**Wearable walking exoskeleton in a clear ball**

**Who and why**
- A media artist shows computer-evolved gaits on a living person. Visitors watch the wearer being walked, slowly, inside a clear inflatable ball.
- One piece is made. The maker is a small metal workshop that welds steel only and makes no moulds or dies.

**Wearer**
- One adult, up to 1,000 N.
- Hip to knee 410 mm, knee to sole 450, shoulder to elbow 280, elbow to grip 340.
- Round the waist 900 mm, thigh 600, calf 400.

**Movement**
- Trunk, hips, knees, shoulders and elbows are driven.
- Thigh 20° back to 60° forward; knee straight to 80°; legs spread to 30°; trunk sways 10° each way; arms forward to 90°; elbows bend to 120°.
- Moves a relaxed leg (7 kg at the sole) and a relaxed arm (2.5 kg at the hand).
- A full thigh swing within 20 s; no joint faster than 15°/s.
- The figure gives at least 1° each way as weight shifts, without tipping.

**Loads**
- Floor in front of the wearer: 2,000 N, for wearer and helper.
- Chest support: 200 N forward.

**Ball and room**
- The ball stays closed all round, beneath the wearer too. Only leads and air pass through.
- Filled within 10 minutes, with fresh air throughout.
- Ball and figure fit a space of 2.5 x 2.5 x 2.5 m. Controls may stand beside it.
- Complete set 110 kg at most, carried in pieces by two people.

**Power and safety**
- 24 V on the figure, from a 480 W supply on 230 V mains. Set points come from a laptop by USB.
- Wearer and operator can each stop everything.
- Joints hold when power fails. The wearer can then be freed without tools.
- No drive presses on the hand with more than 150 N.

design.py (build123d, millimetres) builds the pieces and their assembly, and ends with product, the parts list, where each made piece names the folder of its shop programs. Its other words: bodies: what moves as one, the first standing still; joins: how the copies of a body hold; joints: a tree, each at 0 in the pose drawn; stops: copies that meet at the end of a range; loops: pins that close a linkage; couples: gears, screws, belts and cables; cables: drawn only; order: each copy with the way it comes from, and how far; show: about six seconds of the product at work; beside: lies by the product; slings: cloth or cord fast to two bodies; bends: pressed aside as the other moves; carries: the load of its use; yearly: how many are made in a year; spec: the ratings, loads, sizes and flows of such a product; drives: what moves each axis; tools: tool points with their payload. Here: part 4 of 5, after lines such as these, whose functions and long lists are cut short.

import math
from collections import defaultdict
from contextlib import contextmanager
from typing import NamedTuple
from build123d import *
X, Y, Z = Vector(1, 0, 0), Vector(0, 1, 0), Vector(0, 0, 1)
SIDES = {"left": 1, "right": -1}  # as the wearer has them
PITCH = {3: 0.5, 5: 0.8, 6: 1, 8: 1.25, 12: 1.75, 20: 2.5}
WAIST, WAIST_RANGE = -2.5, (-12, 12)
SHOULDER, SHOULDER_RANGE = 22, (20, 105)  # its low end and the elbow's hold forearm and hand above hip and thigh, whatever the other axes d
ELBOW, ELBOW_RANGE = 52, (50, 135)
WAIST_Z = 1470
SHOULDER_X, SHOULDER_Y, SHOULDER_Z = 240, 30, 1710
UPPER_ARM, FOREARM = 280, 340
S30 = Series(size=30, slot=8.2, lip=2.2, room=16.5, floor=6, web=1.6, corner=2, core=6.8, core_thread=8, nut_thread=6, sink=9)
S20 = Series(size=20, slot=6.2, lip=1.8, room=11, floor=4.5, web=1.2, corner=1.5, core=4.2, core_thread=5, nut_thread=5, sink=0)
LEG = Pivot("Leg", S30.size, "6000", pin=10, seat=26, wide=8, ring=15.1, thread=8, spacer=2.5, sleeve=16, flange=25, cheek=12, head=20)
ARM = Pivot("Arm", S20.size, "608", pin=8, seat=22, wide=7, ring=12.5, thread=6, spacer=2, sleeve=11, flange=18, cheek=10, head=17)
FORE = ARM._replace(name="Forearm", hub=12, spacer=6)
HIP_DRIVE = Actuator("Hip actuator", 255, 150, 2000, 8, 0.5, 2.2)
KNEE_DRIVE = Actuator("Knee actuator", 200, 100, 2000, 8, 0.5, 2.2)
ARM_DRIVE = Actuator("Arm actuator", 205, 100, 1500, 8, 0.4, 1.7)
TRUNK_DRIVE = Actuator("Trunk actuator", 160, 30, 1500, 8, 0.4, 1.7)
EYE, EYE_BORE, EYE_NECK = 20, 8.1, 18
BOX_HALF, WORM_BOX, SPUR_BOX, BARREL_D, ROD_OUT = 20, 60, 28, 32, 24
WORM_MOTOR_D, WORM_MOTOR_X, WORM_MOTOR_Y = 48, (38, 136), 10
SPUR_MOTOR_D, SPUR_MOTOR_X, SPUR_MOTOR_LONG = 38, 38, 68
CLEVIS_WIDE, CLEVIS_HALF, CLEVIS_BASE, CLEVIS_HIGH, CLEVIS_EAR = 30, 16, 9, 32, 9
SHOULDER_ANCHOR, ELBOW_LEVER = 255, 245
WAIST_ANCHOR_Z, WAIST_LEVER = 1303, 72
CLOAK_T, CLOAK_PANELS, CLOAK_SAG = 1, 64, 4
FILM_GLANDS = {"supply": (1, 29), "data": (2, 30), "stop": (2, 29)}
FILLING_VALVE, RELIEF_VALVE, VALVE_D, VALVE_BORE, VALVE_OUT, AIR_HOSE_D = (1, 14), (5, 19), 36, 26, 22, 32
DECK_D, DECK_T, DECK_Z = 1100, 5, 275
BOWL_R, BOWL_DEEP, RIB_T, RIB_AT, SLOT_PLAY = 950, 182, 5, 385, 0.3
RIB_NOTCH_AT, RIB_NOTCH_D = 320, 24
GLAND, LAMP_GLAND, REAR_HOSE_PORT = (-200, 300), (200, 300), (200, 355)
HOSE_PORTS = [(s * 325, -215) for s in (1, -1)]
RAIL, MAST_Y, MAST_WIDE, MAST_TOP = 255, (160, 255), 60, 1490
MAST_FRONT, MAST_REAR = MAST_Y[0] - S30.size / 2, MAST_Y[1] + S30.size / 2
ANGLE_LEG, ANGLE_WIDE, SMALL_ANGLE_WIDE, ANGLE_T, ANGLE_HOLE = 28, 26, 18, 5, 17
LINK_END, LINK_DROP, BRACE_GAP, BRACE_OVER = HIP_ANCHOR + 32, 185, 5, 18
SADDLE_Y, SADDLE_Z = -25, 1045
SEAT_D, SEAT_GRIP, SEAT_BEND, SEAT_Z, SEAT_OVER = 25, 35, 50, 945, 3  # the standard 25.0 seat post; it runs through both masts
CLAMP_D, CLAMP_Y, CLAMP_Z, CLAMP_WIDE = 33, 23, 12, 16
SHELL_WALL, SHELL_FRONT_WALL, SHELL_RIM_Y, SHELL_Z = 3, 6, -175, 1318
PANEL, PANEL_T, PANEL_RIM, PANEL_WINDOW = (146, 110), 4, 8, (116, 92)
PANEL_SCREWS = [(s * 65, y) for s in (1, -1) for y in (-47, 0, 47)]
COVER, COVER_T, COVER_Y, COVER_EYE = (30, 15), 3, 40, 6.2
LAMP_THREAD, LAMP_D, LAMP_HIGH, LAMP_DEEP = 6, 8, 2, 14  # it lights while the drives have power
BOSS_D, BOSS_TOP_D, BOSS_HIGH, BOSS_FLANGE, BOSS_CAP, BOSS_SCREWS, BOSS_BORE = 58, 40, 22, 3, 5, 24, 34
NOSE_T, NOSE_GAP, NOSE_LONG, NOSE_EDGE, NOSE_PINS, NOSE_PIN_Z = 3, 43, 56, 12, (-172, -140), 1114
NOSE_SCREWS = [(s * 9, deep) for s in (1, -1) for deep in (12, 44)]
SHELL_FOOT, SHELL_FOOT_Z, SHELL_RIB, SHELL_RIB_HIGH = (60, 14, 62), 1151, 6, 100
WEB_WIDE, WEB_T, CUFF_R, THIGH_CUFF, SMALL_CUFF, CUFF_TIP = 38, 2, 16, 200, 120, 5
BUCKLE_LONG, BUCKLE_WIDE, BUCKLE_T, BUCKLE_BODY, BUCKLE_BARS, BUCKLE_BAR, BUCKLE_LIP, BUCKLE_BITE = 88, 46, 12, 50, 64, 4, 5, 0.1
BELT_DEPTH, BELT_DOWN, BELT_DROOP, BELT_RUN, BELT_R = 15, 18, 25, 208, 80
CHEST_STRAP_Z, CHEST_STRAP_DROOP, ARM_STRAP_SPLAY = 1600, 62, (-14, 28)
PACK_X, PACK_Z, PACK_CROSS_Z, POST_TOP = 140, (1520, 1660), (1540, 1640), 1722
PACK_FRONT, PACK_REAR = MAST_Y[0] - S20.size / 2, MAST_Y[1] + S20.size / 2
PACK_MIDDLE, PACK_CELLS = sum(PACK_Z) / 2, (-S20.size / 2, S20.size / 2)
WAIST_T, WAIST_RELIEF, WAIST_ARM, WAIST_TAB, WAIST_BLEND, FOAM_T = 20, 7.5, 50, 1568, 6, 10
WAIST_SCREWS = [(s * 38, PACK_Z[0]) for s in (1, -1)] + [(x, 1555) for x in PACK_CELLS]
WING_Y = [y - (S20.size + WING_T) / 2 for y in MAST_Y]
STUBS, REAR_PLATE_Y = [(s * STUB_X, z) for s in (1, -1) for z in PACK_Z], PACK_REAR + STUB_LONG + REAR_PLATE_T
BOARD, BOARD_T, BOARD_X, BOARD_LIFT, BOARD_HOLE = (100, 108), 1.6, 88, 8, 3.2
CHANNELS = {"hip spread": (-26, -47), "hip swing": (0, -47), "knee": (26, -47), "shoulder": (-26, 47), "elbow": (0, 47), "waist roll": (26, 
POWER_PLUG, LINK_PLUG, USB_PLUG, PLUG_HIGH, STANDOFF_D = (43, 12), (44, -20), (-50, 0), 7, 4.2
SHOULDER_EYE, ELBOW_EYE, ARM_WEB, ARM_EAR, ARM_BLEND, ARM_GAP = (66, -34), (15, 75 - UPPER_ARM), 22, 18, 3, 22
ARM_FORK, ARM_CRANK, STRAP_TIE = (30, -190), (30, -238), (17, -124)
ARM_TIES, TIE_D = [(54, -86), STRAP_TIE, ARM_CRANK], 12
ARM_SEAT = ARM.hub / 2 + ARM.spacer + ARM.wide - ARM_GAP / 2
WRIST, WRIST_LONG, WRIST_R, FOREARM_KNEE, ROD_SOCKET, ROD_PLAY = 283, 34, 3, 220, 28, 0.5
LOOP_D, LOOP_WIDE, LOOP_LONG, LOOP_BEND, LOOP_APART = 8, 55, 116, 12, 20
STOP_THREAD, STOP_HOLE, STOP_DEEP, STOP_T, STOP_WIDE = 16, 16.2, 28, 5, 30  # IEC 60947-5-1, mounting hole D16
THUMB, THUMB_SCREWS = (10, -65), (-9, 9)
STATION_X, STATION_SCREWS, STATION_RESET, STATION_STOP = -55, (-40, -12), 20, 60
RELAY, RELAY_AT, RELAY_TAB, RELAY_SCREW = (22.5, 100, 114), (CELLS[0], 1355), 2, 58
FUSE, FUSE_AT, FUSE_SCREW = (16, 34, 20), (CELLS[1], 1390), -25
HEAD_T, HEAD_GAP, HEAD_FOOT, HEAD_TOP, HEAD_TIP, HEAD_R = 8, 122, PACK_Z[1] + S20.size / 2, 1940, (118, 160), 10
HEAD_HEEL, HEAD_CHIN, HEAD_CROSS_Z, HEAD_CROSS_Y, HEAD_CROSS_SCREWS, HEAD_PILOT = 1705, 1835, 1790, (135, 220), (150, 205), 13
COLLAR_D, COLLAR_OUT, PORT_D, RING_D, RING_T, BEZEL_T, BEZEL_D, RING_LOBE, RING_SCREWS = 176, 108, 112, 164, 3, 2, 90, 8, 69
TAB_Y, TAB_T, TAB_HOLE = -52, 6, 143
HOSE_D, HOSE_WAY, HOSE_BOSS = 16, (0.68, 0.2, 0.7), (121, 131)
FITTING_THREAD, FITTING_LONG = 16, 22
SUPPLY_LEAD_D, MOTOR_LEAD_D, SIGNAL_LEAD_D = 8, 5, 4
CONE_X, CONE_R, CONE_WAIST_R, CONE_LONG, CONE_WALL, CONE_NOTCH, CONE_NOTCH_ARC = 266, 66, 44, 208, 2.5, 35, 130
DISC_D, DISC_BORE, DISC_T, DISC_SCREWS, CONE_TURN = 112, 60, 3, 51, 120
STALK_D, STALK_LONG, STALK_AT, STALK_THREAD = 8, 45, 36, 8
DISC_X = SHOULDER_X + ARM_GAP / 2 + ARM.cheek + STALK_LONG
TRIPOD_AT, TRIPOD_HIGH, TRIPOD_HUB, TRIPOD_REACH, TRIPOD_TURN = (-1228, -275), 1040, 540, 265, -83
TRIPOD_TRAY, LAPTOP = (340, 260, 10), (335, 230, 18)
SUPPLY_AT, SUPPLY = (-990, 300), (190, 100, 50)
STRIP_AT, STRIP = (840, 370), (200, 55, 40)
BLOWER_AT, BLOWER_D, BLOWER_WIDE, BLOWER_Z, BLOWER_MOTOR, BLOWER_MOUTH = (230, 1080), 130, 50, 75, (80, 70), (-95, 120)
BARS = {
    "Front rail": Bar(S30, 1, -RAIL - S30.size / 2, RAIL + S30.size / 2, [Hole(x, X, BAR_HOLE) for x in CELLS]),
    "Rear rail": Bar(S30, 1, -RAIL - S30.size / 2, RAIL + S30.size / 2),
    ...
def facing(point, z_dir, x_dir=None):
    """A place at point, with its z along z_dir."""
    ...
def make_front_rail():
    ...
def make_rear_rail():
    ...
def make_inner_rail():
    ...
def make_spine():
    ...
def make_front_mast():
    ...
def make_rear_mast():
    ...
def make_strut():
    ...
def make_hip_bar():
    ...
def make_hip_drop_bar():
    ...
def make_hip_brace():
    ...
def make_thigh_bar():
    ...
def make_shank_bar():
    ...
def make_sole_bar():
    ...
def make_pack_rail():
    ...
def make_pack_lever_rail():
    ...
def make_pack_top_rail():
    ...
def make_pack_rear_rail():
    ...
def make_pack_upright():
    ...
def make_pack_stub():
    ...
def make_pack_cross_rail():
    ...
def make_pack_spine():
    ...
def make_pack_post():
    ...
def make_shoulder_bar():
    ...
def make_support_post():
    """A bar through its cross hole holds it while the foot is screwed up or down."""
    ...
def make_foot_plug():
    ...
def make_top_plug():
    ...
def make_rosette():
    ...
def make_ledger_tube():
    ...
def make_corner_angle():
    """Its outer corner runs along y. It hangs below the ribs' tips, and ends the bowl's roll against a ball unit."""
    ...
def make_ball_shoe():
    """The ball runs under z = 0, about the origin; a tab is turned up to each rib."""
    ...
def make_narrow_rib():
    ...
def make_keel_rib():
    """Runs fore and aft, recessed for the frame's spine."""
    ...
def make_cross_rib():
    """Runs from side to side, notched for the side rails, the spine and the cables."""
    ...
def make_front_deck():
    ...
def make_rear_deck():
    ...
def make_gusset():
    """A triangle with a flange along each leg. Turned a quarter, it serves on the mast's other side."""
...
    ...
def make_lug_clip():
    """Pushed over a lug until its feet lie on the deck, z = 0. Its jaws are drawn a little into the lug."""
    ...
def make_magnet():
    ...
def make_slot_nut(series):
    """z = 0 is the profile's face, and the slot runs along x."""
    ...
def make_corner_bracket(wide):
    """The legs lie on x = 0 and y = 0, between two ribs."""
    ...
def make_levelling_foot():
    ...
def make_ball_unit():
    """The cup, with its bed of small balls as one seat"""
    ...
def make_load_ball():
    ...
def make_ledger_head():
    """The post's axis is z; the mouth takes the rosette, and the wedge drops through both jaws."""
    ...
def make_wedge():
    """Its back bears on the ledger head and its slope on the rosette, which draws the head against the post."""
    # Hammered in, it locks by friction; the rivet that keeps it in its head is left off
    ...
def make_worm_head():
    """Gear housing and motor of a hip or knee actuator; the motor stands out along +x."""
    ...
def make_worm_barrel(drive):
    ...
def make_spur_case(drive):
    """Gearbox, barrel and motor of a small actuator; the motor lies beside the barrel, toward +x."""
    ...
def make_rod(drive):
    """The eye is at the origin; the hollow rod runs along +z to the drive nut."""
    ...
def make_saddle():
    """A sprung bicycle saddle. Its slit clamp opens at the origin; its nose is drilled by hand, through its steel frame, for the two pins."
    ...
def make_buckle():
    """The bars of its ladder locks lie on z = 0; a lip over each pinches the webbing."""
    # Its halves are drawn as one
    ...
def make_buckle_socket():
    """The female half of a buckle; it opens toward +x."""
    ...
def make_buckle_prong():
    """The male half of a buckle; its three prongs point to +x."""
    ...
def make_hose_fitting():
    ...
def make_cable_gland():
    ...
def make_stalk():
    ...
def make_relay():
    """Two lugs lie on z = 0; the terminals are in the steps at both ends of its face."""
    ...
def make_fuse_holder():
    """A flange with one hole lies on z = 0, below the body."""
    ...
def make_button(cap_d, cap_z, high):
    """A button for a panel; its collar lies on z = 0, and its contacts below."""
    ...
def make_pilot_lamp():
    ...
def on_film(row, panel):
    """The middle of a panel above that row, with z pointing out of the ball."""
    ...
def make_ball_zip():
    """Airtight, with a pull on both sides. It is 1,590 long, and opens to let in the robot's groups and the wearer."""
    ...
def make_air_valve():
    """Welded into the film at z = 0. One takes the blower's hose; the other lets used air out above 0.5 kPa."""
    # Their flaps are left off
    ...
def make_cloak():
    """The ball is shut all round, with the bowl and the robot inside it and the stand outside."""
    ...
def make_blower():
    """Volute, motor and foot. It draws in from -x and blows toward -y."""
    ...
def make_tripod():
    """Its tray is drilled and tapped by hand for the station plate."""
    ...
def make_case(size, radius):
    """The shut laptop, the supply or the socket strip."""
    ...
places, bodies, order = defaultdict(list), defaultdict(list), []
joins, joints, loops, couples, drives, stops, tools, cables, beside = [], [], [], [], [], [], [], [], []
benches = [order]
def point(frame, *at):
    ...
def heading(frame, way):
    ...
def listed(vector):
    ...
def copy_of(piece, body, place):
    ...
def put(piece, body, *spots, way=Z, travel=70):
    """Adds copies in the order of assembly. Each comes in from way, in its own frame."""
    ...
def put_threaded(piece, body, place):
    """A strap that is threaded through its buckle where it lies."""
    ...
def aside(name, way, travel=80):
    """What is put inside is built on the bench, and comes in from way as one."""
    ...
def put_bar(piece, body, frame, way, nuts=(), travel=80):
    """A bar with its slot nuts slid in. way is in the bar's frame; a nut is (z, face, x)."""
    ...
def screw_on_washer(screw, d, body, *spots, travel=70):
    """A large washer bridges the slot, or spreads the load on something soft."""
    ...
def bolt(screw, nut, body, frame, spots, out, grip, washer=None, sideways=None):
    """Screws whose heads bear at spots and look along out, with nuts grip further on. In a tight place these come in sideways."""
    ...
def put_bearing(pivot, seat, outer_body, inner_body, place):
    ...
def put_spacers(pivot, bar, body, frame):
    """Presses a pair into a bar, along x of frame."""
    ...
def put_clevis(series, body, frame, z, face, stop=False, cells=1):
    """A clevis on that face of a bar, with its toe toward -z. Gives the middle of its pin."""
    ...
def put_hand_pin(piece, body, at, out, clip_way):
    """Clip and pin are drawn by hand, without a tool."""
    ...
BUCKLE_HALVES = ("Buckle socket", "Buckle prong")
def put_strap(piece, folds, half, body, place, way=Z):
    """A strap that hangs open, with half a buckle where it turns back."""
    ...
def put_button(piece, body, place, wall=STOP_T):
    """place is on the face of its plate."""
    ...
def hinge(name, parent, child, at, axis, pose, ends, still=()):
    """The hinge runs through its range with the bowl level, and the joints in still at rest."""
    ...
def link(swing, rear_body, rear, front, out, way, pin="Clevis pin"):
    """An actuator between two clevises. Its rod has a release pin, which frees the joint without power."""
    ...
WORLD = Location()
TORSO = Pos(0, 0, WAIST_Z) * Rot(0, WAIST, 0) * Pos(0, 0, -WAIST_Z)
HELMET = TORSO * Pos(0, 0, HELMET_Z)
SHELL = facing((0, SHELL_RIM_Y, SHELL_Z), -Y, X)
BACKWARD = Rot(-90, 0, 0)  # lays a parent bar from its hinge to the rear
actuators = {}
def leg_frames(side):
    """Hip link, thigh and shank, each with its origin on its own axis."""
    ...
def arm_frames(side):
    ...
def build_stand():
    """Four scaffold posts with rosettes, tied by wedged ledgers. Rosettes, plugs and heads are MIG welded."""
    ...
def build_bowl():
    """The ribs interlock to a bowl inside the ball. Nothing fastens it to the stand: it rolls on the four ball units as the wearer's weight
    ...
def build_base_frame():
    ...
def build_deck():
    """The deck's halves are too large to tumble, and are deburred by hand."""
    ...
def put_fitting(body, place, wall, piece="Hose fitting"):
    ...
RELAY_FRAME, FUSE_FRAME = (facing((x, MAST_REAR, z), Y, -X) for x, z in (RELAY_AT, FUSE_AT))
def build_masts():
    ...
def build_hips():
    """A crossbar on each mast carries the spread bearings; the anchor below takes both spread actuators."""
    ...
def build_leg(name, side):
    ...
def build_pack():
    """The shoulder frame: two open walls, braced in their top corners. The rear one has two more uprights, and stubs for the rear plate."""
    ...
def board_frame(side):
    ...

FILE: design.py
def build_waist():
    with aside("shoulder frame", Z):
        front = build_pack()
    for pack, mast, out in ((PACK_FRONT, MAST_FRONT, -Y), (PACK_REAR, MAST_REAR, Y)):
        centre = Vector(0, mast, WAIST_Z)
        with aside(f"waist plate {len(places['Waist plate']) + 1}", out):
            plate = put("Waist plate", "torso", TORSO * facing((0, pack, WAIST_Z), -out, X * out.Y))
            put_bearing(LEG, plate, "torso", "frame", facing(centre + out * LEG.spacer, out))
        put("Cap screw M5x25", "torso", *[TORSO * facing(Vector(x, pack, z) + out * WAIST_T, out) for x, z in WAIST_SCREWS])
        bolt("Waist pivot screw", "Locknut M8", "frame", WORLD, [centre + out * (LEG.spacer + LEG.wide)], out, 2 * LEG.spacer + LEG.wide + S30.size)
    joins.append([put("Waist pad", "torso", TORSO * facing((0, PACK_FRONT - WAIST_T, WAIST_Z), -Y, X), travel=20), "Waist plate-1", "glue"])
    rear = put_clevis(S30, "frame", Pos(0, MAST_Y[1]), WAIST_ANCHOR_Z, X, cells=2)
    link(hinge("waist roll", "frame", "torso", Vector(0, MAST_Y[0], WAIST_Z), Y, WAIST, WAIST_RANGE), "frame", rear, front, Y, X - Z * 0.3)
    with aside("rear plate", Y):
        plate = put("Rear plate", "torso", TORSO * facing((0, REAR_PLATE_Y, PACK_MIDDLE), -Y, X))
        pillars = [TORSO * facing((x, REAR_PLATE_Y, z), -Y) for x, z in STANDOFFS]
        joins.extend([pillar, plate, "press"] for pillar in put("Standoff", "torso", *pillars, way=-Z, travel=20))
        put("Driver board", "torso", *[board_frame(s) for s in SIDES.values()])
        put("Button screw M3x6", "torso", *[pillar * Pos(0, 0, BOARD_LIFT + BOARD_T) for pillar in pillars])
    put("Thread lock screw M5x12", "torso", *[TORSO * facing((x, REAR_PLATE_Y, z), Y) for x, z in STUBS], travel=25)


THUMB_FRAME = arm_frames(SIDES["right"])[2] * facing((FORE.hub / 2, 0, -WRIST), X, -Z)


def build_forearm(name, side):
    """Gives the hand loop, and the middle of the clevis's pin."""
    fore, body = arm_frames(side)[2], f"{name} forearm"
    put_spacers(FORE, put("Forearm plate", body, fore * facing(X * -FORE.hub / 2, X, Y)), body, fore)
    put("Clevis", body, clevis := fore * facing(Z * -ELBOW_LEVER, X, Z), way=Y, travel=50)
    put("Cap screw M5x30", body, *[fore * facing((0, y, z), Y) for y, z, _ in FOREARM_HOLES])
    grip = put("Hand loop", body, fore * facing(Z * -FOREARM, Z, X * -side), way=-Z, travel=40)
    put("Set screw M5x8", body, *[fore * facing((0, s * ARM_WEB, -WRIST), Y * s) for s in (1, -1)], travel=15)
    if name == "right":
        put("Stop bracket", body, THUMB_FRAME, travel=20)
        put("Thread lock screw M5x12", body, *[THUMB_FRAME * Pos(x, 0, STOP_T) for x in THUMB_SCREWS], travel=25)
        put_button("Stop button", body, THUMB_FRAME * Pos(*THUMB, STOP_T))
    return grip, point(clevis, 0, CLEVIS_HIGH, 0)


def build_arm(name, side):
    """The upper arm's two plates straddle the shoulder bar and the forearm. It is stacked outward along both pivot screws."""
    shoulder, upper, fore = arm_frames(side)
    body, fore_body = f"{name} upper arm", f"{name} forearm"
    bar, out, outside, stack = shoulder * BACKWARD, heading(shoulder, X * side), ARM_GAP / 2 + ARM.cheek, ARM_GAP / 2 + ARM_SEAT
    hubs = list(zip(("torso", fore_body), ARM_AXES))
    on_side = lambda hand, x, spot: upper * facing((hand * x, *spot), X * hand, -Z)

    def plate(hand):
        piece = put("Left arm plate" if hand > 0 else "Right arm plate", body, upper * facing(X * (ARM_GAP / 2 if hand > 0 else -outside), X, Y))
        for hub, spot in hubs:
            put_bearing(ARM, piece, body, hub, on_side(hand, stack - ARM.wide, spot))

    with aside(f"{name} shoulder bar", out):
        put_spacers(ARM, put_bar("Shoulder bar", "torso", bar, Y), "torso", bar)
        shoulder_front = put_clevis(S20, "torso", bar, SHOULDER_ANCHOR, Y)
    screw_on_washer("Cap screw M5x30", 5, "torso", *[shoulder * facing((side * S20.size / 2, y - SHOULDER_Y, 0), X * side) for y in WING_Y])
    with aside(f"{body} inner plate", -out, 45):
        plate(-side)
        for hub, spot in hubs:
            put("Arm pivot screw", hub, on_side(-side, stack, spot))
        put("Arm tie", body, *[on_side(side, -ARM_GAP / 2, spot) for spot in ARM_TIES], travel=25)
        put("Button screw M5x18", body, *[on_side(-side, outside, spot) for spot in ARM_TIES if spot != STRAP_TIE])
        for layer, (half, splay) in enumerate(zip(BUCKLE_HALVES, ARM_STRAP_SPLAY)):
            put_strap("Arm strap", ARM_STRAP_FOLDS, half, body, on_side(-side, outside + layer * WEB_T, STRAP_TIE) * Rot(0, 0, -side * splay))
        screw_on_washer("Button screw M5x25", 5, body, on_side(-side, outside + 2 * WEB_T, STRAP_TIE))
    with aside(fore_body, out, 40):
        grip, elbow_front = build_forearm(name, side)
    with aside(f"{body} outer plate", out, 40):
        plate(side)
    for hub, spot in hubs:
        put("Locknut M6", hub, on_side(side, stack, spot), travel=22)
    put("Button screw M5x18", body, *[on_side(side, outside, spot) for spot in ARM_TIES])

    swing = hinge(f"{name} shoulder", "torso", body, shoulder.position, heading(shoulder, -X), SHOULDER, SHOULDER_RANGE, ["waist roll"])
    link(swing, body, point(upper, 0, *SHOULDER_EYE), shoulder_front, out, heading(shoulder, Y - Z * 2), "Arm pin")
    swing = hinge(f"{name} elbow", body, fore_body, fore.position, heading(shoulder, -X), ELBOW, ELBOW_RANGE, ["waist roll", f"{name} shoulder"])
    link(swing, body, point(upper, 0, *ELBOW_EYE), elbow_front, out, heading(fore, -Y), "Arm pin")
    put("Cone stalk", body, *[on_side(side, outside, spot) for spot in STALKS], travel=25)
    put("Shoulder disc", body, ring := on_side(side, DISC_X - SHOULDER_X, ARM_AXES[0]))
    put("Thread lock screw M5x10", body, *[ring * Pos(s * STALK_AT, 0, DISC_T) for s in (1, -1)], travel=25)
    put("Shoulder cone", body, on_side(side, CONE_X - SHOULDER_X, ARM_AXES[0]) * Rot(0, 0, side * CONE_TURN))
    put("Tapping screw 2.9x13", body, *[ring * facing((x, y, 0), -Z) for x, y in DISC_HOLES])
    tools.append({"on": grip, "at": listed(point(fore, -side * LOOP_WIDE, 0, -FOREARM)), "payload_kg": 2.5})


def build_chest_straps():
    droop = -Y.rotate(Axis.X, CHEST_STRAP_DROOP)
    for s, half in zip(SIDES.values(), BUCKLE_HALVES):
        place = TORSO * facing((s * (PACK_X + S20.size / 2), MAST_Y[0], CHEST_STRAP_Z), X * s, droop)
        put_strap("Chest strap", CHEST_STRAP_FOLDS, half, "torso", place, X)
        screw_on_washer("Thread lock screw M5x8", 5, "torso", place * Pos(0, 0, WEB_T), travel=25)


def build_helmet():
    port, outside = HELMET * PORT, HEAD_GAP / 2 + HEAD_T
    feet = [TORSO * facing((s * outside, y, HEAD_FOOT), Y * -s, X * s) for s in (1, -1) for y in MAST_Y]
    with aside("head frame", heading(TORSO, Z)):
        put("Head cross piece", "torso", TORSO * Pos(0, 0, HEAD_CROSS_Z - HEAD_T / 2))
        for s in (1, -1):
            put("Head side plate", "torso", HELMET * facing(X * (s * (HEAD_GAP + HEAD_T) - HEAD_T) / 2, X, Y), way=Z * s)
            put("Tapping screw 2.9x19", "torso", *[TORSO * facing((s * outside, y, HEAD_CROSS_Z), X * s) for y in HEAD_CROSS_SCREWS])
        for foot in feet:
            put("Corner brace", "torso", foot, way=X, travel=25)
            bolt("Button screw M5x25", "Locknut M5", "torso", foot, [(ANGLE_T, ANGLE_HOLE, 0)], X, ANGLE_T + HEAD_T, washer=5)
    put("Thread lock screw M5x10", "torso", *[foot * facing((ANGLE_HOLE, ANGLE_T, 0), Y) for foot in feet], travel=30)
    with aside("helmet", -Y):
        back = put("Helmet back", "torso", port)
        for way in HOSE_WAYS:
            put_fitting("torso", HELMET * facing(way * HOSE_BOSS[1], way), HOSE_BOSS[1] - HOSE_BOSS[0])
        held = put("Magnet", "torso", *[port * seat * Rot(180, 0, 0) for seat in MAGNETS], way=-Z, travel=15)
    put("Tapping screw 4.2x22", "torso", *[HELMET * screw * Pos(0, 0, HEAD_T) for screw in HELMET_SCREWS])
    with aside("helmet front", heading(port, Z)):
        front = put("Helmet front", "torso", port)
        holding = put("Magnet", "torso", *[port * seat for seat in MAGNETS], way=-Z, travel=15)
        for one, other in zip(held, holding):
            joins.extend([[one, back, "glue"], [other, front, "glue"], [other, one, "magnet"]])
        put("Port bezel", "torso", port * Pos(0, 0, COLLAR_OUT))
        put("Port ring", "torso", port * Pos(0, 0, COLLAR_OUT + BEZEL_T))
        put("Tapping screw 2.9x13", "torso", *[port * Pos(x, y, COLLAR_OUT + BEZEL_T + RING_T) for x, y in RING_HOLES])
    tab, boss = HELMET * facing((0, TAB_Y, -TAB_HOLE), -Y, -Z), facing((0, SHELL_RIM_Y + WEB_T, WAIST_Z), Y)
    put_threaded("Harness", "torso", tab)
    put("Washer M5", "torso", tab * Pos(0, 0, WEB_T), travel=20)
    bolt("Button screw M5x16", "Locknut M5", "torso", tab, [Z * (WEB_T + WASHER_M5[2])], Z, WEB_T + WASHER_M5[2] + TAB_T, sideways=X * 40)
    screw_on_washer("Tapping screw 4.2x13", 5, "frame", boss, travel=25)


def build_seat():
    """The post passes through both masts, which take the wearer's moment as push and pull."""
    saddle = Pos(0, SADDLE_Y, SADDLE_Z)
    post = put("Seat post", "frame", saddle * Pos(0, 0, SEAT_GRIP), way=-Y, travel=140)
    screw_on_washer("Cap screw M8x75", 8, "frame", *[facing((MAST_WIDE / 2, y, SEAT_Z), X) for y in MAST_Y], travel=80)
    screw_on_washer("Locknut M8", 8, "frame", *[facing((-MAST_WIDE / 2, y, SEAT_Z), -X) for y in MAST_Y], travel=22)
    joins.append([put("Saddle", "frame", saddle, travel=40), post, "clamp"])
    bolt("Cap screw M6x25", "Locknut M6", "frame", saddle, [(CLAMP_WIDE / 2, CLAMP_Y, CLAMP_Z)], X, CLAMP_WIDE)


LAMP = SHELL * Pos(0, COVER_Y, SHELL_FACE + PANEL_T + COVER_T)


def build_shell():
    with aside("chest shell", -Y, 200):
        put("Chest shell", "frame", SHELL)
        panel = SHELL * Pos(0, 0, SHELL_FACE)
        with aside("chest panel", -Y):
            plate = put("Chest panel", "frame", panel)
            joins.append([put("Panel cover", "frame", panel * Pos(0, COVER_Y, PANEL_T)), plate, "glue"])
            put_button("Pilot lamp", "frame", LAMP, PANEL_T + COVER_T)
            put("Hose boss", "frame", panel * Pos(0, 0, PANEL_T))
            put_fitting("frame", panel * Pos(0, 0, PANEL_T + BOSS_HIGH), BOSS_CAP)
            bolt("Button screw M3x10", "Nut M3", "frame", panel, [(x, y, PANEL_T + BOSS_FLANGE) for x, y in BOSS_HOLES], Z, PANEL_T + BOSS_FLANGE)
        put("Tapping screw 2.9x13", "frame", *[panel * Pos(x, y, PANEL_T) for x, y in PANEL_SCREWS])
        put("Nose bracket", "frame", facing((0, SHELL_RIM_Y, SHELL_FOOT_Z), -Z, -Y), travel=25)
        heads = [(x, SHELL_RIM_Y - deep, SHELL_FOOT_Z - NOSE_T) for x, deep in NOSE_SCREWS]
        bolt("Button screw M5x25", "Locknut M5", "frame", WORLD, heads, -Z, NOSE_T + SHELL_FOOT[1], washer=5)
    for y in NOSE_PINS:
        put_hand_pin("Nose pin", "frame", Vector(0, y, NOSE_PIN_Z), X, -Z)
    droop = Y.rotate(Axis.X, -BELT_DROOP)
    ends = [facing((s * BELT_X, SHELL_RIM_Y - BELT_DEPTH, SHELL_Z - BELT_DOWN), X * -s, droop) for s in (1, -1)]
    with aside("belts", Z, 60):
        buckle = put("Buckle", "frame", ends[0] * facing((BELT_RUN + BELT_R + WEB_T + BUCKLE_BAR / 2, 0, BELT_X), X, Z))
        joins.extend([buckle, put_threaded("Belt", "frame", end), "clamp"] for end in ends)
    for end in ends:
        put("Large washer M5", "frame", end * facing(Z * 0, -Z), travel=20)
        bolt("Button screw M5x16", "Locknut M5", "frame", end, [Z * -LARGE_WASHERS[5][2]], -Z, LARGE_WASHERS[5][2] + WEB_T + 2 * SHELL_WALL, sideways=X * 60)


STATION = Pos(*TRIPOD_AT) * facing((STATION_X, TRIPOD_TRAY[1] / 2, TRIPOD_HIGH - TRIPOD_TRAY[2] - STOP_T), Z, Y)


def build_ball():
    """The ball lies open on the stand while the robot is built in it. Here it is drawn up over the helmet and zipped shut."""
    parts = [copy_of("Cloak", "stand", WORLD), copy_of("Ball zip", "stand", WORLD), *[copy_of("Air valve", "stand", on_film(*at)) for at in (FILLING_VALVE, RELIEF_VALVE)]]
    benches[-1].append({"put": parts, "in_place": "opened"})
    for at in FILM_GLANDS.values():
        put_fitting("stand", on_film(*at), CLOAK_T, "Cable gland")


def build_surroundings():
    tripod = put("Tripod", "stand", Pos(*TRIPOD_AT))
    put("Station plate", "stand", STATION, way=-Z, travel=20)
    put("Thread lock screw M5x12", "stand", *[STATION * facing(X * x, -Z) for x in STATION_SCREWS], travel=25)
    for piece, x in (("Reset button", STATION_RESET), ("Stop button", STATION_STOP)):
        put_button(piece, "stand", STATION * Pos(x, 0, STOP_T))
    joins.append([laptop := put("Laptop", "stand", Pos(*TRIPOD_AT, TRIPOD_HIGH)), tripod, "rests"])
    beside.extend([tripod, laptop, put("Power supply", "stand", Pos(*SUPPLY_AT)), put("Socket strip", "stand", Pos(*STRIP_AT)), put("Blower", "stand", Pos(*BLOWER_AT))])


build_stand()
build_bowl()
build_base_frame()
build_deck()
build_masts()
build_hips()
build_waist()
for side_name, side_sign in SIDES.items():
    build_leg(side_name, side_sign)
build_seat()
build_shell()
for side_name, side_sign in SIDES.items():
    build_arm(side_name, side_sign)
build_chest_straps()
build_helmet()
build_ball()
build_surroundings()


# ---------------------------------------------------------------- Cables and hoses
# 230 V: a two-core lead to the enclosed class II supply, which gives 24 V, 20 A. No mains reaches the robot,
#   so its frame needs no earth. The socket strip has a lead of its own.
# 24 V: 2 x 2.5 mm2 through glands in film and deck and up between the masts to the stop relay, a safety relay on the rear mast.
#   The 0 V cores are spliced there. With every bridge at its limit the drives take 12.9 A: 6.8 A left, 6.1 A right.
# Stop loop: both stop buttons in series, each with a contact in both of the relay's channels. Either button cuts all drives.
#   The relay stays off until the reset button is pressed and let go, and won't come on if one of its own contacts has welded.
# Motor rail: one 8 A path of the relay to each driver board, 1.5 mm2, with a 7.5 A fuse and a soft start on the board.
# Logic rail: 24 V through the 1 A fuse, never cut, to the relay and, as a third core, to each board's 9 V converter.
#   The controllers read the motor rail, and drop their set points when it fails; their 5 V feeds the potentiometers.
# Each actuator: one DRV8870 bridge, by a five-core lead with a keyed plug (3 A). Resistors hold its current to the thrust in AXES:
#   hip swing 1.52 A, spread 1.61 A, knee 1.27 A, elbow 0.92 A, shoulder 0.77 A, waist 0.69 A. The controller reads that current and the potentiometer,
#   which reads 0 V if its lead breaks. The end switches lie in the motor's own circuit, and the self-locking screw is the brake.
#   The left board also drives the waist.
# Data: USB from the laptop to the left board, and I2C from there to the right one.
#   Their program is no part of this design. It must stop all axes on a current 15 % over that of the gait.
#   It need not keep the limbs apart: no pose between the end switches brings two of them together.
# Pilot lamp: the relay's third path switches it on the logic rail, behind the 1 A fuse.
#   Its two-core lead runs under the deck and up inside the chest hose to the panel's window.
# Air: the blower, plugged into the socket strip, fills the ball's 4 m3 in five minutes and runs on; used air leaves by the relief valve.
# The leads are tied to the bars at each end of a loop, and the ties are left off
# The mains leads run on to the wall, and are drawn cut short

BLACK_LEAD, GREY_LEAD, WHITE_LEAD, METAL_HOSE = "black rubber", "grey plastic", "white plastic", "stainless steel"


def on(body, frame, *spots):
    """Stations of a lead. A spot is a point, or a point and the lead's heading there."""
    pairs = [spot if len(spot) == 2 else (spot, None) for spot in spots]
    return [(body, point(frame, *at), way and heading(frame, way)) for at, way in pairs]


def lead(d, finish, *runs):
    """Where no heading is given, the lead runs on smoothly."""
    stations = [station for run in runs for station in run]
    chords = [(b[1] - a[1]).normalized() for a, b in zip(stations, stations[1:])]
    ways = [way or before + after for (_, _, way), before, after in zip(stations, chords[:1] + chords, chords + chords[-1:])]
    cables.append({"d": d, "finish": finish, "through": [[body, listed(at), listed(way.normalized())] for (body, at, _), way in zip(stations, ways)]})


def from_plug(side, plug, rise, toward):
    """Out of a socket on a driver board, and round a quarter turn."""
    start, bend = Vector(*plug, BOARD_T + PLUG_HIGH), 3 * MOTOR_LEAD_D
    return on("torso", board_frame(side), (start, Z), (start + Z * (rise - bend), Z), (start + Z * rise + toward * bend, toward))


def through_film(gland):
    return on("stand", on_film(*FILM_GLANDS[gland]), *[(Z * s * FITTING_LONG, -Z) for s in (1, -1)])


def at_case(joint, *spots):
    return on(f"{joint} case", actuators[joint], *spots)


def wire_leg(name, s):
    _, hip, thigh, _ = leg_frames(s)
    rise = {"knee": 107, "hip swing": 100, "hip spread": 93}
    y = {joint: point(board_frame(s), 0, 0, BOARD_T + PLUG_HIGH + high).Y for joint, high in rise.items()}
    down = {joint: from_plug(s, CHANNELS[joint], high, -Y) + on("torso", TORSO, (s * 122, y[joint], 1420)) + on("frame", WORLD, ((s * 40, y[joint], 1350), -Z)) for joint, high in rise.items()}
    lead(MOTOR_LEAD_D, GREY_LEAD, down["hip spread"], on("frame", WORLD, ((s * 40, y["hip spread"], 1200), -Z), (s * 70, y["hip spread"], 1130)),
         at_case(f"{name} hip spread", ((-BOX_HALF, 0, 32), X)))
    lead(MOTOR_LEAD_D, GREY_LEAD, down["hip swing"], on("frame", WORLD, ((s * 40, y["hip swing"], 1160), -Z)),
         at_case(f"{name} hip swing", (-50, s * 125, 170), (70, s * 85, 70), ((115, WORM_MOTOR_Y + s * WORM_MOTOR_D / 2, EYE_NECK + WORM_BOX / 2), Y * -s)))
    lead(MOTOR_LEAD_D, GREY_LEAD, down["knee"], on(f"{name} hip", hip, (-s * 100, 208, 80), (-s * 15, 160, 68), (s * 50, 60, 54)),
         on(f"{name} thigh", thigh, (s * 52, -10, -30), ((s * 19, -5, -150), -Z), ((s * 19, 0, -250), -Z)),
         at_case(f"{name} knee", (125, WORM_MOTOR_Y, -45), ((115, WORM_MOTOR_Y, EYE_NECK + (WORM_BOX - WORM_MOTOR_D) / 2), Z)))


def down_arm(name, s, apart):
    """Along the shoulder frame, under its wings, past the shoulder's axis and down the upper arm's outer plate."""
    _, upper, _ = arm_frames(s)
    return (on("torso", TORSO, (s * (178 + apart), 245, 1648), (s * (192 + apart), 135, 1655), (s * (203 + apart), 55, 1712))
            + on(f"{name} upper arm", upper, (s * (apart - 32), -20, -25), (0, apart - 18, -68), ((s * 27, apart + 8, -125), Y - Z * 5)))


def wire_arm(name, s):
    """The shoulder actuator's gearbox travels forward with the arm, and draws its lead from a hanging bight."""
    lead(MOTOR_LEAD_D, WHITE_LEAD, from_plug(s, CHANNELS["shoulder"], 18, X * s), on("torso", TORSO, (s * 165, 292, 1632), (s * 200, 268, 1585), (s * 204, 215, 1515)),
         at_case(f"{name} shoulder", (-52, s * 48, 30), ((-BOX_HALF, 0, 32), X)))
    lead(MOTOR_LEAD_D, WHITE_LEAD, from_plug(s, CHANNELS["elbow"], 25, X * s), on("torso", TORSO, (s * 155, 283, 1640)), down_arm(name, s, 0),
         on(f"{name} upper arm", arm_frames(s)[1], (s * 50, 40, -195)), at_case(f"{name} elbow", (88, 0, 5), ((SPUR_MOTOR_X + BOX_HALF, 0, 32), -X)))

def at_relay(end, x, deep=RELAY[2] - 30):
    """Out of a terminal at the relay's top (1) or bottom (-1)."""
    return on("frame", RELAY_FRAME, ((x, end * RELAY[1] / 2, deep), Y * end))


def wire_pack():
    lead(MOTOR_LEAD_D, GREY_LEAD, from_plug(1, CHANNELS["waist roll"], 32, X), on("torso", TORSO, (172, 290, 1585), (140, 330, 1440)),
         at_case("waist roll", (19, -55, 45), ((19, -BOX_HALF, 32), Y)))
    for s in SIDES.values():
        lead(7, BLACK_LEAD, at_relay(1, -s * 6), on("frame", WORLD, (s * 35 - 10, 335, 1465)), on("torso", TORSO, ((s * 75, 292, 1540), Z)),
             on("torso", board_frame(s), (POWER_PLUG[0] - 18, POWER_PLUG[1] - 14, 38), ((*POWER_PLUG, BOARD_T + 12), -Z)))
    lead(SIGNAL_LEAD_D, GREY_LEAD, from_plug(1, LINK_PLUG, 17, -X), [(body, at, -way) for body, at, way in from_plug(-1, LINK_PLUG, 17, X)[::-1]])
    for end in (1, -1):
        lead(2, BLACK_LEAD, on("frame", FUSE_FRAME, ((0, end * 10, FUSE[2]), Z), ((0, end * 40 - 10, 45), Y * end)),
             on("frame", RELAY_FRAME, ((-6, end * RELAY[1] / 2, 50), Y * -end)))
    _, upper, fore = arm_frames(-1)
    lead(SIGNAL_LEAD_D, BLACK_LEAD, at_relay(1, 6, 50), on("frame", WORLD, (-70, 310, 1455)), on("torso", TORSO, (-160, 290, 1520), (-170, 282, 1615)), down_arm("right", -1, -7),
         on("right upper arm", upper, (-26, 36, -185), (-30, 42, -245), (-45, 15, -298)), on("right forearm", fore, ((-9, 5, -90), -Z), ((-9, 12, -215), -Z), (-36, -15, -272)),
         on("right forearm", THUMB_FRAME, (THUMB[0] - 3, THUMB[1] + 14, -44), ((*THUMB, STOP_T - STOP_DEEP), Z)))


def wire_floor():
    (x, y), (strip_x, strip_y), (lap_x, lap_y), middle = SUPPLY_AT, STRIP_AT, TRIPOD_AT, sum(MAST_Y) / 2
    lead(SUPPLY_LEAD_D, BLACK_LEAD, on("stand", WORLD, ((x + SUPPLY[0] / 2, y, 25), X), ((-850, 345, 14), Y), ((-862, 480, 4), Y), ((-827, 515, 4), X), ((-792, 480, 4), -Y), (-785, 360, 35)),
         through_film("supply"), on("stand", WORLD, (-618, 285, 68), (-580, 340, 72), (-564, 358, 125), (-570, 305, 172), (-555, 215, 195)),
         on("frame", WORLD, (-500, 150, 215), ((-RIB_AT, 115, 228), X), (-295, 180, 212), (-228, 275, 195), ((*GLAND, 245), Z), ((*GLAND, 305), Z),
            (-155, 298, 350), (-65, 290, 440), (-42, 240, 600), ((-14, middle, 720), Z), ((-14, middle, 800), Z), (-46, 252, 880), ((-21, 335, 1040), Z), ((-21, 340, 1250), Z)),
         on("frame", RELAY_FRAME, ((6, -RELAY[1] / 2, RELAY[2] - 30), Y)))

    def from_tripod(gland, apart):
        """Down to the ball, over the deck, up between the masts and round the rear one."""
        hanging = [(-1008, lap_y, 1062), (-960, -250, 987), (-955, -150, 781), (-870, -20, 554), (-860, 130 + 4 * apart, 320), (-830, 205 + 8 * apart, 215)]
        inside = [(-570, 205, 282), ((-480, 205, 285), X), ((-200, middle - 4, 284), X), (-50, middle - 10, 380), ((10, middle - 8, 600), Z), ((10, middle - 8, 800), Z), (46, 245, 880)]
        below = point(on_film(*FILM_GLANDS[gland]), 0, 0, -2 * FITTING_LONG) - Z * FITTING_LONG
        bight = on("stand", WORLD, (below, -Z)) + on("stand", Pos(0, apart), ((-678, 205, 90), -Z), ((-648, 205, 60), X), ((-618, 205, 90), Z), (-612, 205, 235))
        return on("stand", Pos(0, apart), *hanging) + through_film(gland) + bight + on("frame", Pos(0, apart), *inside)

    lead(SIGNAL_LEAD_D, GREY_LEAD, on("stand", WORLD, ((lap_x + LAPTOP[0] / 2, lap_y, TRIPOD_HIGH + LAPTOP[2] / 2), X)), from_tripod("data", 0),
         on("frame", WORLD, ((2, 330, 1040), Z), ((2, 335, 1400), Z)), on("torso", TORSO, ((5, 308, 1520), Z), ((5, 308, 1560), Z)), on("torso", board_frame(1), ((*USB_PLUG, BOARD_T + 5), X)))
    contacts = STOP_T - STOP_DEEP
    lead(MOTOR_LEAD_D, GREY_LEAD, on("stand", STATION, ((STATION_STOP + 3, 0, contacts), -Z), ((STATION_STOP, -30, contacts - 18), -Y), (-10, -110, -8), (-80, -230, -10)), from_tripod("stop", 9)[1:],
         on("frame", WORLD, ((-9, 322, 1040), Z), ((-9, 322, 1250), Z)), on("frame", RELAY_FRAME, ((-6, -RELAY[1] / 2, 62), Y)))
    for core in (3, -3):  # two cores of that lead run on to the reset button
        lead(2, GREY_LEAD, on("stand", STATION, ((STATION_RESET, core, contacts), -Z), ((STATION_RESET + 18, core, contacts - 14), X), ((STATION_STOP - 3, core, contacts), Z)))
    lead(7, GREY_LEAD, on("stand", WORLD, ((strip_x + STRIP[0] / 2, strip_y, 15), X), (1100, 375, 4), (1300, 350, 4), (1530, 342, 4)))
    lead(7, GREY_LEAD, on("stand", WORLD, ((x - SUPPLY[0] / 2, y, 15), -X), (-1200, 225, 4), (-1450, 175, 4), (-1700, 150, 4)))
    lead(7, GREY_LEAD, on("stand", Pos(*BLOWER_AT), ((BLOWER_WIDE / 2 + BLOWER_MOTOR[1], 0, BLOWER_Z), X), (230, -40, 12)),
         on("stand", WORLD, (640, 780, 4), (strip_x - 30, strip_y + 150, 4), ((strip_x, strip_y + STRIP[1] / 2, 20), -Y)))


def lay_hoses():
    """Three flexible metal hoses run to the deck, two from the helmet and one from the chest; a plastic one feeds the ball."""
    # The helmet's are open ducts to the fresh air under the deck. All hang free, and draw their slack from the bights on the deck.
    # The chest hose hangs in front of the stride
    def from_helmet(s, way):
        return on("torso", HELMET, (way * (HOSE_BOSS[1] + FITTING_LONG), way), (s * 155, 70, 119))

    def into_deck(s):
        port = Vector(s * abs(HOSE_PORTS[0][0]), HOSE_PORTS[0][1], DECK_Z + DECK_T + FITTING_LONG)
        return on("frame", WORLD, (s * 525, 30, 290), (s * 470, -70, 300), (s * 372, -170, 366), (port, -Z))

    lead(HOSE_D, METAL_HOSE, from_helmet(-1, HOSE_WAYS[1]), on("torso", TORSO, (-200, 125, 1915), (-268, 150, 1765), (-322, 170, 1630)),
         on("frame", WORLD, (-362, 200, 1163), (-392, 200, 737), (-425, 185, 440), (-490, 140, 305)), into_deck(-1))
    lead(HOSE_D, METAL_HOSE, from_helmet(1, HOSE_WAYS[0]), on("torso", TORSO, (178, 120, 1925), (176, 170, 1835), (135, 255, 1765), (75, 335, 1725), (55, 365, 1620)),
         on("frame", WORLD, (50, 385, 1300), (48, 350, 900), (48, 335, 520), (62, 375, 340), (105, 470, 292), (185, 495, 300), (203, 410, 356), ((*REAR_HOSE_PORT, DECK_Z + DECK_T + FITTING_LONG), -Z)))
    chest = (on("frame", SHELL, ((0, 0, SHELL_FACE + PANEL_T + BOSS_HIGH + FITTING_LONG), Z))
             + on("frame", WORLD, (14, -430, 1240), (40, -480, 975), (120, -510, 735), (222, -480, 515), (298, -425, 370), (385, -345, 300), (470, -225, 290), (505, -110, 289), (455, -70, 300)) + into_deck(1)[2:])
    lead(HOSE_D, METAL_HOSE, chest)
    lead(SIGNAL_LEAD_D, WHITE_LEAD, on("frame", LAMP, (Z * -LAMP_DEEP, -Z), ((0, -COVER_Y / 2, -LAMP_DEEP - COVER_Y / 2), -Y), ((0, -COVER_Y, -LAMP_DEEP), Z)), chest,
         on("frame", WORLD, ((*HOSE_PORTS[0], 255), -Z), (RIB_NOTCH_AT, -165, 228), ((RIB_NOTCH_AT, 0, 260), Y), (300, 210, 232), (245, 290, 218), ((*LAMP_GLAND, 255), Z), ((*LAMP_GLAND, 320), Z),
            (110, 295, 440), ((15, 280, 720), Z), ((-21, 318, 1040), Z), ((-21, 318, 1250), Z)), on("frame", RELAY_FRAME, ((6, -RELAY[1] / 2, 50), Y)))
    coil = [((-160, -265, 105), -X), ((-328, -105, 60), Y - Z / 4), ((-182, 42, 20), X), ((-36, -105, 38), -Y + Z / 4)]
    lead(AIR_HOSE_D, GREY_LEAD, on("stand", Pos(*BLOWER_AT), ((0, *BLOWER_MOUTH), -Y), *coil), on("stand", on_film(*FILLING_VALVE), (Z * VALVE_OUT, -Z)))


for side_name, side_sign in SIDES.items():
    wire_leg(side_name, side_sign)
    wire_arm(side_name, side_sign)
wire_pack()
wire_floor()
lay_hoses()


def copies(piece, shape):
    return [shape.moved(place) for place in places[piece]]


if __name__ == "__main__":
    assembly = Compound(children=[
        *copies("Levelling foot", make_levelling_foot()),  # Levelling foot
        *copies("Thin nut M20", make_nut(20)),  # Thin nut M20
        *copies("Support post", make_support_post()),  # Support post
        *copies("Foot plug", make_foot_plug()),  # Foot plug
        *copies("Top plug", make_top_plug()),  # Top plug
        *copies("Rosette", make_rosette()),  # Rosette
        *copies("Ball unit", make_ball_unit()),  # Ball unit
        *copies("Load ball", make_load_ball()),  # Load ball
        *copies("Ledger tube", make_ledger_tube()),  # Ledger tube
        *copies("Ledger head", make_ledger_head()),  # Ledger head
        *copies("Wedge", make_wedge()),  # Wedge
        *copies("Corner angle", make_corner_angle()),  # Corner angle
        *copies("Ball shoe", make_ball_shoe()),  # Ball shoe
        *copies("Narrow rib", make_narrow_rib()),  # Narrow rib
        *copies("Keel rib", make_keel_rib()),  # Keel rib
        *copies("Cross rib", make_cross_rib()),  # Cross rib
        *copies("Narrow rib trim", make_rib_trim("Narrow rib trim")),  # Narrow rib trim
        *copies("Inner rib trim", make_rib_trim("Inner rib trim")),  # Inner rib trim
        *copies("Outer rib trim", make_rib_trim("Outer rib trim")),  # Outer rib trim
        *copies("Inner rail", make_inner_rail()),  # Inner rail
        *copies("Slot nut M6", make_slot_nut(S30)),  # Slot nut M6
        *copies("Spine", make_spine()),  # Spine
        *copies("Front rail", make_front_rail()),  # Front rail
        *copies("Large washer M8", make_ring(*LARGE_WASHERS[8])),  # Large washer M8
        *copies("Button screw M8x45", make_button_screw(8, 45)),  # Button screw M8x45
        *copies("Rear rail", make_rear_rail()),  # Rear rail
        *copies("Corner bracket", make_corner_bracket(ANGLE_WIDE)),  # Corner bracket
        *copies("Button screw M6x12", make_button_screw(6, 12)),  # Button screw M6x12
        *copies("Front deck", make_front_deck()),  # Front deck
        *copies("Deck trim", make_deck_trim()),  # Deck trim
        *copies("Hose fitting", make_hose_fitting()),  # Hose fitting
        *copies("Thin nut M16", make_nut(16)),  # Thin nut M16
        *copies("Rear deck", make_rear_deck()),  # Rear deck
        *copies("Cable gland", make_cable_gland()),  # Cable gland
        *copies("Lug clip", make_lug_clip()),  # Lug clip
        *copies("Front mast", make_front_mast()),  # Front mast
        *copies("Rear mast", make_rear_mast()),  # Rear mast
        *copies("Gusset", make_gusset()),  # Gusset
        *copies("Thread lock screw M6x10", make_button_screw(6, 10)),  # Thread lock screw M6x10
        *copies("Cap screw M6x75", make_cap_screw(6, 75)),  # Cap screw M6x75
        *copies("Locknut M6", make_nut(6)),  # Locknut M6
        *copies("Strut", make_strut()),  # Strut
        *copies("Strut bracket", make_strut_bracket()),  # Strut bracket
        *copies("Crossbar", make_crossbar()),  # Crossbar
        *copies("Crossbar cap", make_crossbar_cap()),  # Crossbar cap
        *copies("Thread lock screw M5x20", make_button_screw(5, 20)),  # Thread lock screw M5x20
        *copies("Bearing 6000 outer ring", make_outer_ring(LEG)),  # Bearing 6000 outer ring
        *copies("Bearing 6000 inner ring", make_ring(LEG.pin, LEG.ring, LEG.wide)),  # Bearing 6000 inner ring
        *copies("Crossbar screw", make_shoulder_screw("Crossbar screw")),  # Crossbar screw
        *copies("Locknut M8", make_nut(8)),  # Locknut M8
        *copies("Spread anchor", make_spread_anchor()),  # Spread anchor
        *copies("Cap screw M8x75", make_cap_screw(8, 75)),  # Cap screw M8x75
        *copies("Pack rail", make_pack_rail()),  # Pack rail
        *copies("Slot nut M5", make_slot_nut(S20)),  # Slot nut M5
        *copies("Pack spine", make_pack_spine()),  # Pack spine
        *copies("Pack top rail", make_pack_top_rail()),  # Pack top rail
        *copies("Pack rear rail", make_pack_rear_rail()),  # Pack rear rail
        *copies("Pack upright", make_pack_upright()),  # Pack upright
        *copies("Pack stub", make_pack_stub()),  # Pack stub
        *copies("Corner brace", make_corner_bracket(SMALL_ANGLE_WIDE)),  # Corner brace
        *copies("Rear plate", make_rear_plate()),  # Rear plate
        *copies("Large washer M5", make_ring(*LARGE_WASHERS[5])),  # Large washer M5
        *copies("Cap screw M5x30", make_cap_screw(5, 30)),  # Cap screw M5x30
        *copies("Pack post", make_pack_post()),  # Pack post
        *copies("Shoulder wing", make_shoulder_wing()),  # Shoulder wing
        *copies("Standoff", make_ring(3, STANDOFF_D, BOARD_LIFT)),  # Standoff
        *copies("Thread lock screw M5x8", make_button_screw(5, 8)),  # Thread lock screw M5x8
        *copies("Stop relay", make_relay()),  # Stop relay
        *copies("Fuse holder", make_fuse_holder()),  # Fuse holder
        *copies("Driver board", make_driver_board()),  # Driver board
        *copies("Button screw M3x6", make_button_screw(3, 6)),  # Button screw M3x6
        *copies("Pack cross rail", make_pack_cross_rail()),  # Pack cross rail
        *copies("Pack lever rail", make_pack_lever_rail()),  # Pack lever rail
        *copies("Clevis", make_clevis()),  # Clevis
        *copies("Stop bracket", make_stop_bracket()),  # Stop bracket
        *copies("Thread lock screw M5x10", make_button_screw(5, 10)),  # Thread lock screw M5x10
        *copies("Stop button", make_button(29, 12, 21)),  # Stop button
        *copies("Stop button ring", make_ring(STOP_THREAD, 20, 4)),  # Stop button ring
        *copies("Waist plate", make_waist_plate()),  # Waist plate
        *copies("Waist pad", make_waist_pad()),  # Waist pad
        *copies("Leg spacer", make_leg_spacer()),  # Leg spacer
        *copies("Cap screw M5x25", make_cap_screw(5, 25)),  # Cap screw M5x25
        *copies("Waist pivot screw", make_shoulder_screw("Waist pivot screw")),  # Waist pivot screw
        *copies("Cap screw M5x60", make_cap_screw(5, 60)),  # Cap screw M5x60
        *copies("Trunk actuator case", make_spur_case(TRUNK_DRIVE)),  # Trunk actuator case
        *copies("Trunk actuator rod", make_rod(TRUNK_DRIVE)),  # Trunk actuator rod
        *copies("Clevis pin", make_clevis_pin()),  # Clevis pin
        *copies("Pin clip", make_clip()),  # Pin clip
        *copies("Release pin", make_hand_pin("Release pin")),  # Release pin
        *copies("R-clip", make_r_clip()),  # R-clip
        *copies("Buckle socket", make_buckle_socket()),  # Buckle socket
        *copies("Buckle prong", make_buckle_prong()),  # Buckle prong
        *copies("Chest strap", make_chest_strap()),  # Chest strap
        *copies("Fork spacer", make_fork_spacer()),  # Fork spacer
        *copies("Spread fork", make_spread_fork()),  # Spread fork
        *copies("Fork pivot screw", make_shoulder_screw("Fork pivot screw")),  # Fork pivot screw
        *copies("Fork pin", make_fork_pin()),  # Fork pin
        *copies("Hip bar", make_hip_bar()),  # Hip bar
        *copies("Hip drop bar", make_hip_drop_bar()),  # Hip drop bar
        *copies("Hip brace", make_hip_brace()),  # Hip brace
        *copies("Brace spacer", make_ring(*LARGE_WASHERS[8][:2], BRACE_GAP)),  # Brace spacer
        *copies("Button screw M8x80", make_button_screw(8, 80)),  # Button screw M8x80
        *copies("Leg cheek", make_leg_cheek()),  # Leg cheek
        *copies("Cheek pad", make_cheek_pad()),  # Cheek pad
        *copies("Button screw M6x65", make_button_screw(6, 65)),  # Button screw M6x65
        *copies("Thigh bar", make_thigh_bar()),  # Thigh bar
        *copies("Stop clevis", make_stop_clevis()),  # Stop clevis
        *copies("Stop pad", make_stop_pad()),  # Stop pad
        *copies("Thigh cuff", make_thigh_cuff()),  # Thigh cuff
        *copies("Large washer M6", make_ring(*LARGE_WASHERS[6])),  # Large washer M6
        *copies("Buckle", make_buckle()),  # Buckle
        *copies("Leg pivot screw", make_shoulder_screw("Leg pivot screw")),  # Leg pivot screw
        *copies("Shank bar", make_shank_bar()),  # Shank bar
        *copies("Sole", make_sole()),  # Sole
        *copies("Sole bar", make_sole_bar()),  # Sole bar
        *copies("Left ankle plate", make_left_ankle_plate()),  # Left ankle plate
        *copies("Right ankle plate", make_right_ankle_plate()),  # Right ankle plate
        *copies("Button screw M8x50", make_button_screw(8, 50)),  # Button screw M8x50
        *copies("Small cuff", make_small_cuff()),  # Small cuff
        *copies("Hip actuator head", make_worm_head()),  # Hip actuator head
        *copies("Hip actuator barrel", make_worm_barrel(HIP_DRIVE)),  # Hip actuator barrel
        *copies("Hip actuator rod", make_rod(HIP_DRIVE)),  # Hip actuator rod
        *copies("Knee actuator head", make_worm_head()),  # Knee actuator head
        *copies("Knee actuator barrel", make_worm_barrel(KNEE_DRIVE)),  # Knee actuator barrel
        *copies("Knee actuator rod", make_rod(KNEE_DRIVE)),  # Knee actuator rod
        *copies("Seat post", make_seat_post()),  # Seat post
        *copies("Saddle", make_saddle()),  # Saddle
        *copies("Cap screw M6x25", make_cap_screw(6, 25)),  # Cap screw M6x25
        *copies("Chest shell", make_chest_shell()),  # Chest shell
        *copies("Nose bracket", make_nose_bracket()),  # Nose bracket
        *copies("Button screw M5x25", make_button_screw(5, 25)),  # Button screw M5x25
        *copies("Nose pin", make_hand_pin("Nose pin")),  # Nose pin
        *copies("Chest panel", make_chest_panel()),  # Chest panel
        *copies("Panel cover", make_panel_cover()),  # Panel cover
        *copies("Pilot lamp", make_pilot_lamp()),  # Pilot lamp
        *copies("Pilot lamp ring", make_ring(LAMP_THREAD, LAMP_D + 1, LAMP_HIGH)),  # Pilot lamp ring
        *copies("Hose boss", make_hose_boss()),  # Hose boss
        *copies("Button screw M3x10", make_button_screw(3, 10)),  # Button screw M3x10
        *copies("Nut M3", make_nut(3)),  # Nut M3
        *copies("Tapping screw 2.9x13", make_tapping_screw(2.9, 13)),  # Tapping screw 2.9x13
        *copies("Belt", make_belt()),  # Belt
        *copies("Button screw M5x16", make_button_screw(5, 16)),  # Button screw M5x16
        *copies("Locknut M5", make_nut(5)),  # Locknut M5
        *copies("Washer M5", make_ring(*WASHER_M5)),  # Washer M5
        *copies("Shoulder bar", make_shoulder_bar()),  # Shoulder bar
        *copies("Left arm plate", make_left_arm_plate()),  # Left arm plate
        *copies("Right arm plate", make_right_arm_plate()),  # Right arm plate
        *copies("Arm tie", make_arm_tie()),  # Arm tie
        *copies("Arm strap", make_arm_strap()),  # Arm strap
        *copies("Arm pin", make_arm_pin()),  # Arm pin
        *copies("Bearing 608 outer ring", make_outer_ring(ARM)),  # Bearing 608 outer ring
        *copies("Bearing 608 inner ring", make_ring(ARM.pin, ARM.ring, ARM.wide)),  # Bearing 608 inner ring
        *copies("Arm spacer", make_arm_spacer()),  # Arm spacer
        *copies("Arm pivot screw", make_shoulder_screw("Arm pivot screw")),  # Arm pivot screw
        *copies("Cone stalk", make_stalk()),  # Cone stalk
        *copies("Forearm plate", make_forearm_plate()),  # Forearm plate
        *copies("Forearm spacer", make_forearm_spacer()),  # Forearm spacer
        *copies("Hand loop", make_hand_loop()),  # Hand loop
        *copies("Set screw M5x8", make_set_screw(5, 8)),  # Set screw M5x8
        *copies("Shoulder disc", make_shoulder_disc()),  # Shoulder disc
        *copies("Arm actuator case", make_spur_case(ARM_DRIVE)),  # Arm actuator case
        *copies("Arm actuator rod", make_rod(ARM_DRIVE)),  # Arm actuator rod
        *copies("Shoulder cone", make_shoulder_cone()),  # Shoulder cone
        *copies("Thread lock screw M5x12", make_button_screw(5, 12)),  # Thread lock screw M5x12
        *copies("Head side plate", make_head_side_plate()),  # Head side plate
        *copies("Head cross piece", make_head_cross_piece()),  # Head cross piece
        *copies("Tapping screw 2.9x19", make_tapping_screw(2.9, 19)),  # Tapping screw 2.9x19
        *copies("Button screw M5x18", make_button_screw(5, 18)),  # Button screw M5x18
        *copies("Helmet back", make_helmet_back()),  # Helmet back
        *copies("Magnet", make_magnet()),  # Magnet
        *copies("Tapping screw 4.2x22", make_tapping_screw(4.2, 22)),  # Tapping screw 4.2x22
        *copies("Helmet front", make_helmet_front()),  # Helmet front
        *copies("Port bezel", make_port_bezel()),  # Port bezel
        *copies("Port ring", make_port_ring()),  # Port ring
        *copies("Harness", make_harness()),  # Harness
        *copies("Tapping screw 4.2x13", make_tapping_screw(4.2, 13)),  # Tapping screw 4.2x13
        *copies("Cloak", make_cloak()),  # Cloak
        *copies("Ball zip", make_ball_zip()),  # Ball zip
        *copies("Air valve", make_air_valve()),  # Air valve
        *copies("Blower", make_blower()),  # Blower
        *copies("Tripod", make_tripod()),  # Tripod
        *copies("Station plate", make_station_plate()),  # Station plate
        *copies("Reset button", make_button(18, 3, 7)),  # Reset button
        *copies("Reset button ring", make_ring(STOP_THREAD, 20, 4)),  # Reset button ring
        *copies("Laptop", make_case(LAPTOP, 12)),  # Laptop
        *copies("Power supply", make_case(SUPPLY, 15)),  # Power supply
        *copies("Socket strip", make_case(STRIP, 8)),  # Socket strip
    ])


# ---------------------------------------------------------------- The product

def made(piece, material, finish):
    return piece, {"folder": piece.lower().replace(" ", "_"), "material": material, "finish": finish}


def thread(male, d, start, end, pitch=None):
    return {"male": male, "d": d, "pitch": pitch or PITCH[d], "from": list(start), "to": list(end)}


def unit(name, finish, material, grams, *threads):
    return {"bought": name, "finish": finish, "material": material, "grams": grams, "threads": list(threads)}


def actuator_name(drive, gear):
    return f"linear actuator 24 V DC {drive.amperes} A, {drive.thrust} N, {drive.speed} mm/s, stroke {drive.stroke}, {gear}, self-locking lead screw, end switches, 10k potentiometer"


def shoulder_screw(name):
    pivot, length = SHOULDER_SCREWS[name]
    tip = length + SHOULDER_HEAD[pivot.pin][3]
    return unit(f"ISO 7379 shoulder screw {pivot.pin} x {length}, M{pivot.thread}, 12.9", "blackened steel", "steel", round(0.0065 * pivot.pin ** 2 * tip), thread(True, pivot.thread, (0, 0, -length), (0, 0, -tip)))


BARREL_THREAD = (BARREL_D, (0, 0, EYE_NECK + WORM_BOX), (0, 0, EYE_NECK + 12), 1.5)
LEDGER_END = "ringlock scaffold ledger end, weld-on head with its wedge"
# Thread lock screws come with a locking patch; others without a locknut get liquid thread lock, except at plastics
STANDARDS = {"Cap screw": "ISO4762", "Button screw": "ISO7380", "Thread lock screw": "ISO7380", "Tapping screw": "TAPPING", "Set screw": "ISO4026",
             "Locknut": "ISO7040", "Nut": "ISO4032", "Washer": "ISO7089"}
YELLOW = "#f0c514 paint"
BALL = "inflatable ball 2 m, clear TPU film, with airtight zip, filling valve and relief valve"
BALL_UNIT = "ball transfer unit, hardened ball 32, stud M12, 150 kg"
STOP_BUTTON = "emergency stop button for a 16 hole, latching, with its ring nut, 2 NC, 24 V 3 A"
RESET_BUTTON = "push button for a 16 hole, with its ring nut, 1 NO, 24 V 3 A"
PILOT_LAMP = "LED pilot lamp for a 6 hole, 24 V 10 mA, with its ring nut"
BUTTON_THREAD, RING_THREAD = thread(True, STOP_THREAD, (0, 0, 0), (0, 0, -11), 1), thread(False, STOP_THREAD, (0, 0, 0), (0, 0, 4), 1)
pieces = dict([
    *[made(name, "aluminium 6063-T6", "anodised aluminium") for name in BARS],
    *[made(name, "aluminium 6061-T6", "aluminium") for name in (
        "Leg cheek", "Left arm plate", "Right arm plate", "Forearm plate", "Clevis", "Stop clevis", "Crossbar", "Spread fork", "Spread anchor", "Waist plate", "Shoulder wing", "Crossbar cap", "Sole")],
    *[made(name, "aluminium 5052-H32", "aluminium") for name in (
        "Narrow rib", "Keel rib", "Cross rib", "Front deck", "Rear deck", "Corner angle", "Strut bracket", "Rear plate", "Port bezel", "Shoulder disc", "Stop bracket",
        "Station plate", "Left ankle plate", "Right ankle plate")],
    *[made(name, "mild steel S235", "zinc steel") for name in ("Support post", "Foot plug", "Top plug", "Rosette", "Ledger tube")],
    *[made(name, "stainless steel 304", "stainless steel") for name in ("Gusset", "Seat post", "Nose bracket", "Hand loop")],
    *[made(name, "stainless steel 303", "stainless steel") for name in ("Leg spacer", "Arm spacer", "Forearm spacer", "Fork spacer", "Arm tie")],
    *[made(name, "stainless steel 420", "stainless steel") for name in PINS],
    *[made(name, "resin", YELLOW) for name in ("Helmet front", "Helmet back", "Chest shell")],
    *[made(name, "PA12", YELLOW) for name in ("Shoulder cone", "Hose boss")],
    *[made(name, "fabric", "black fabric") for name in ("Thigh cuff", "Small cuff", "Belt", "Chest strap", "Arm strap", "Harness")],
    *[made(name, "foam", "light grey rubber") for name in ("Cheek pad", "Waist pad")],
    made("Ball shoe", "stainless steel 304", "black paint"),
    made("Panel cover", "acrylic", "white plastic"),
    *[made(name, "acrylic", "black plastic") for name in ("Port ring", "Chest panel")],
    *[made(name, "PC", "clear") for name in ("Head side plate", "Head cross piece")],
    made("Stop pad", "rubber NBR", "black rubber"),
    made("Driver board", "FR4", "green plastic"),
    *[(name, {"bought": f"{STANDARDS[kind]} {size}"}) for name in places for kind, _, size in [name.rpartition(" ")] if kind in STANDARDS],
    *[(f"Bearing {p.bearing} {ring} ring", {"bought": f"BEARING {p.bearing}"}) for p in (LEG, ARM) for ring in ("inner", "outer")],
    *[(f"Large washer M{d}", unit(f"ISO 7093 large washer M{d}", "zinc steel", "steel", round(0.0062 * (outside ** 2 - bore ** 2) * high, 1))) for d, (bore, outside, high) in LARGE_WASHERS.items()],
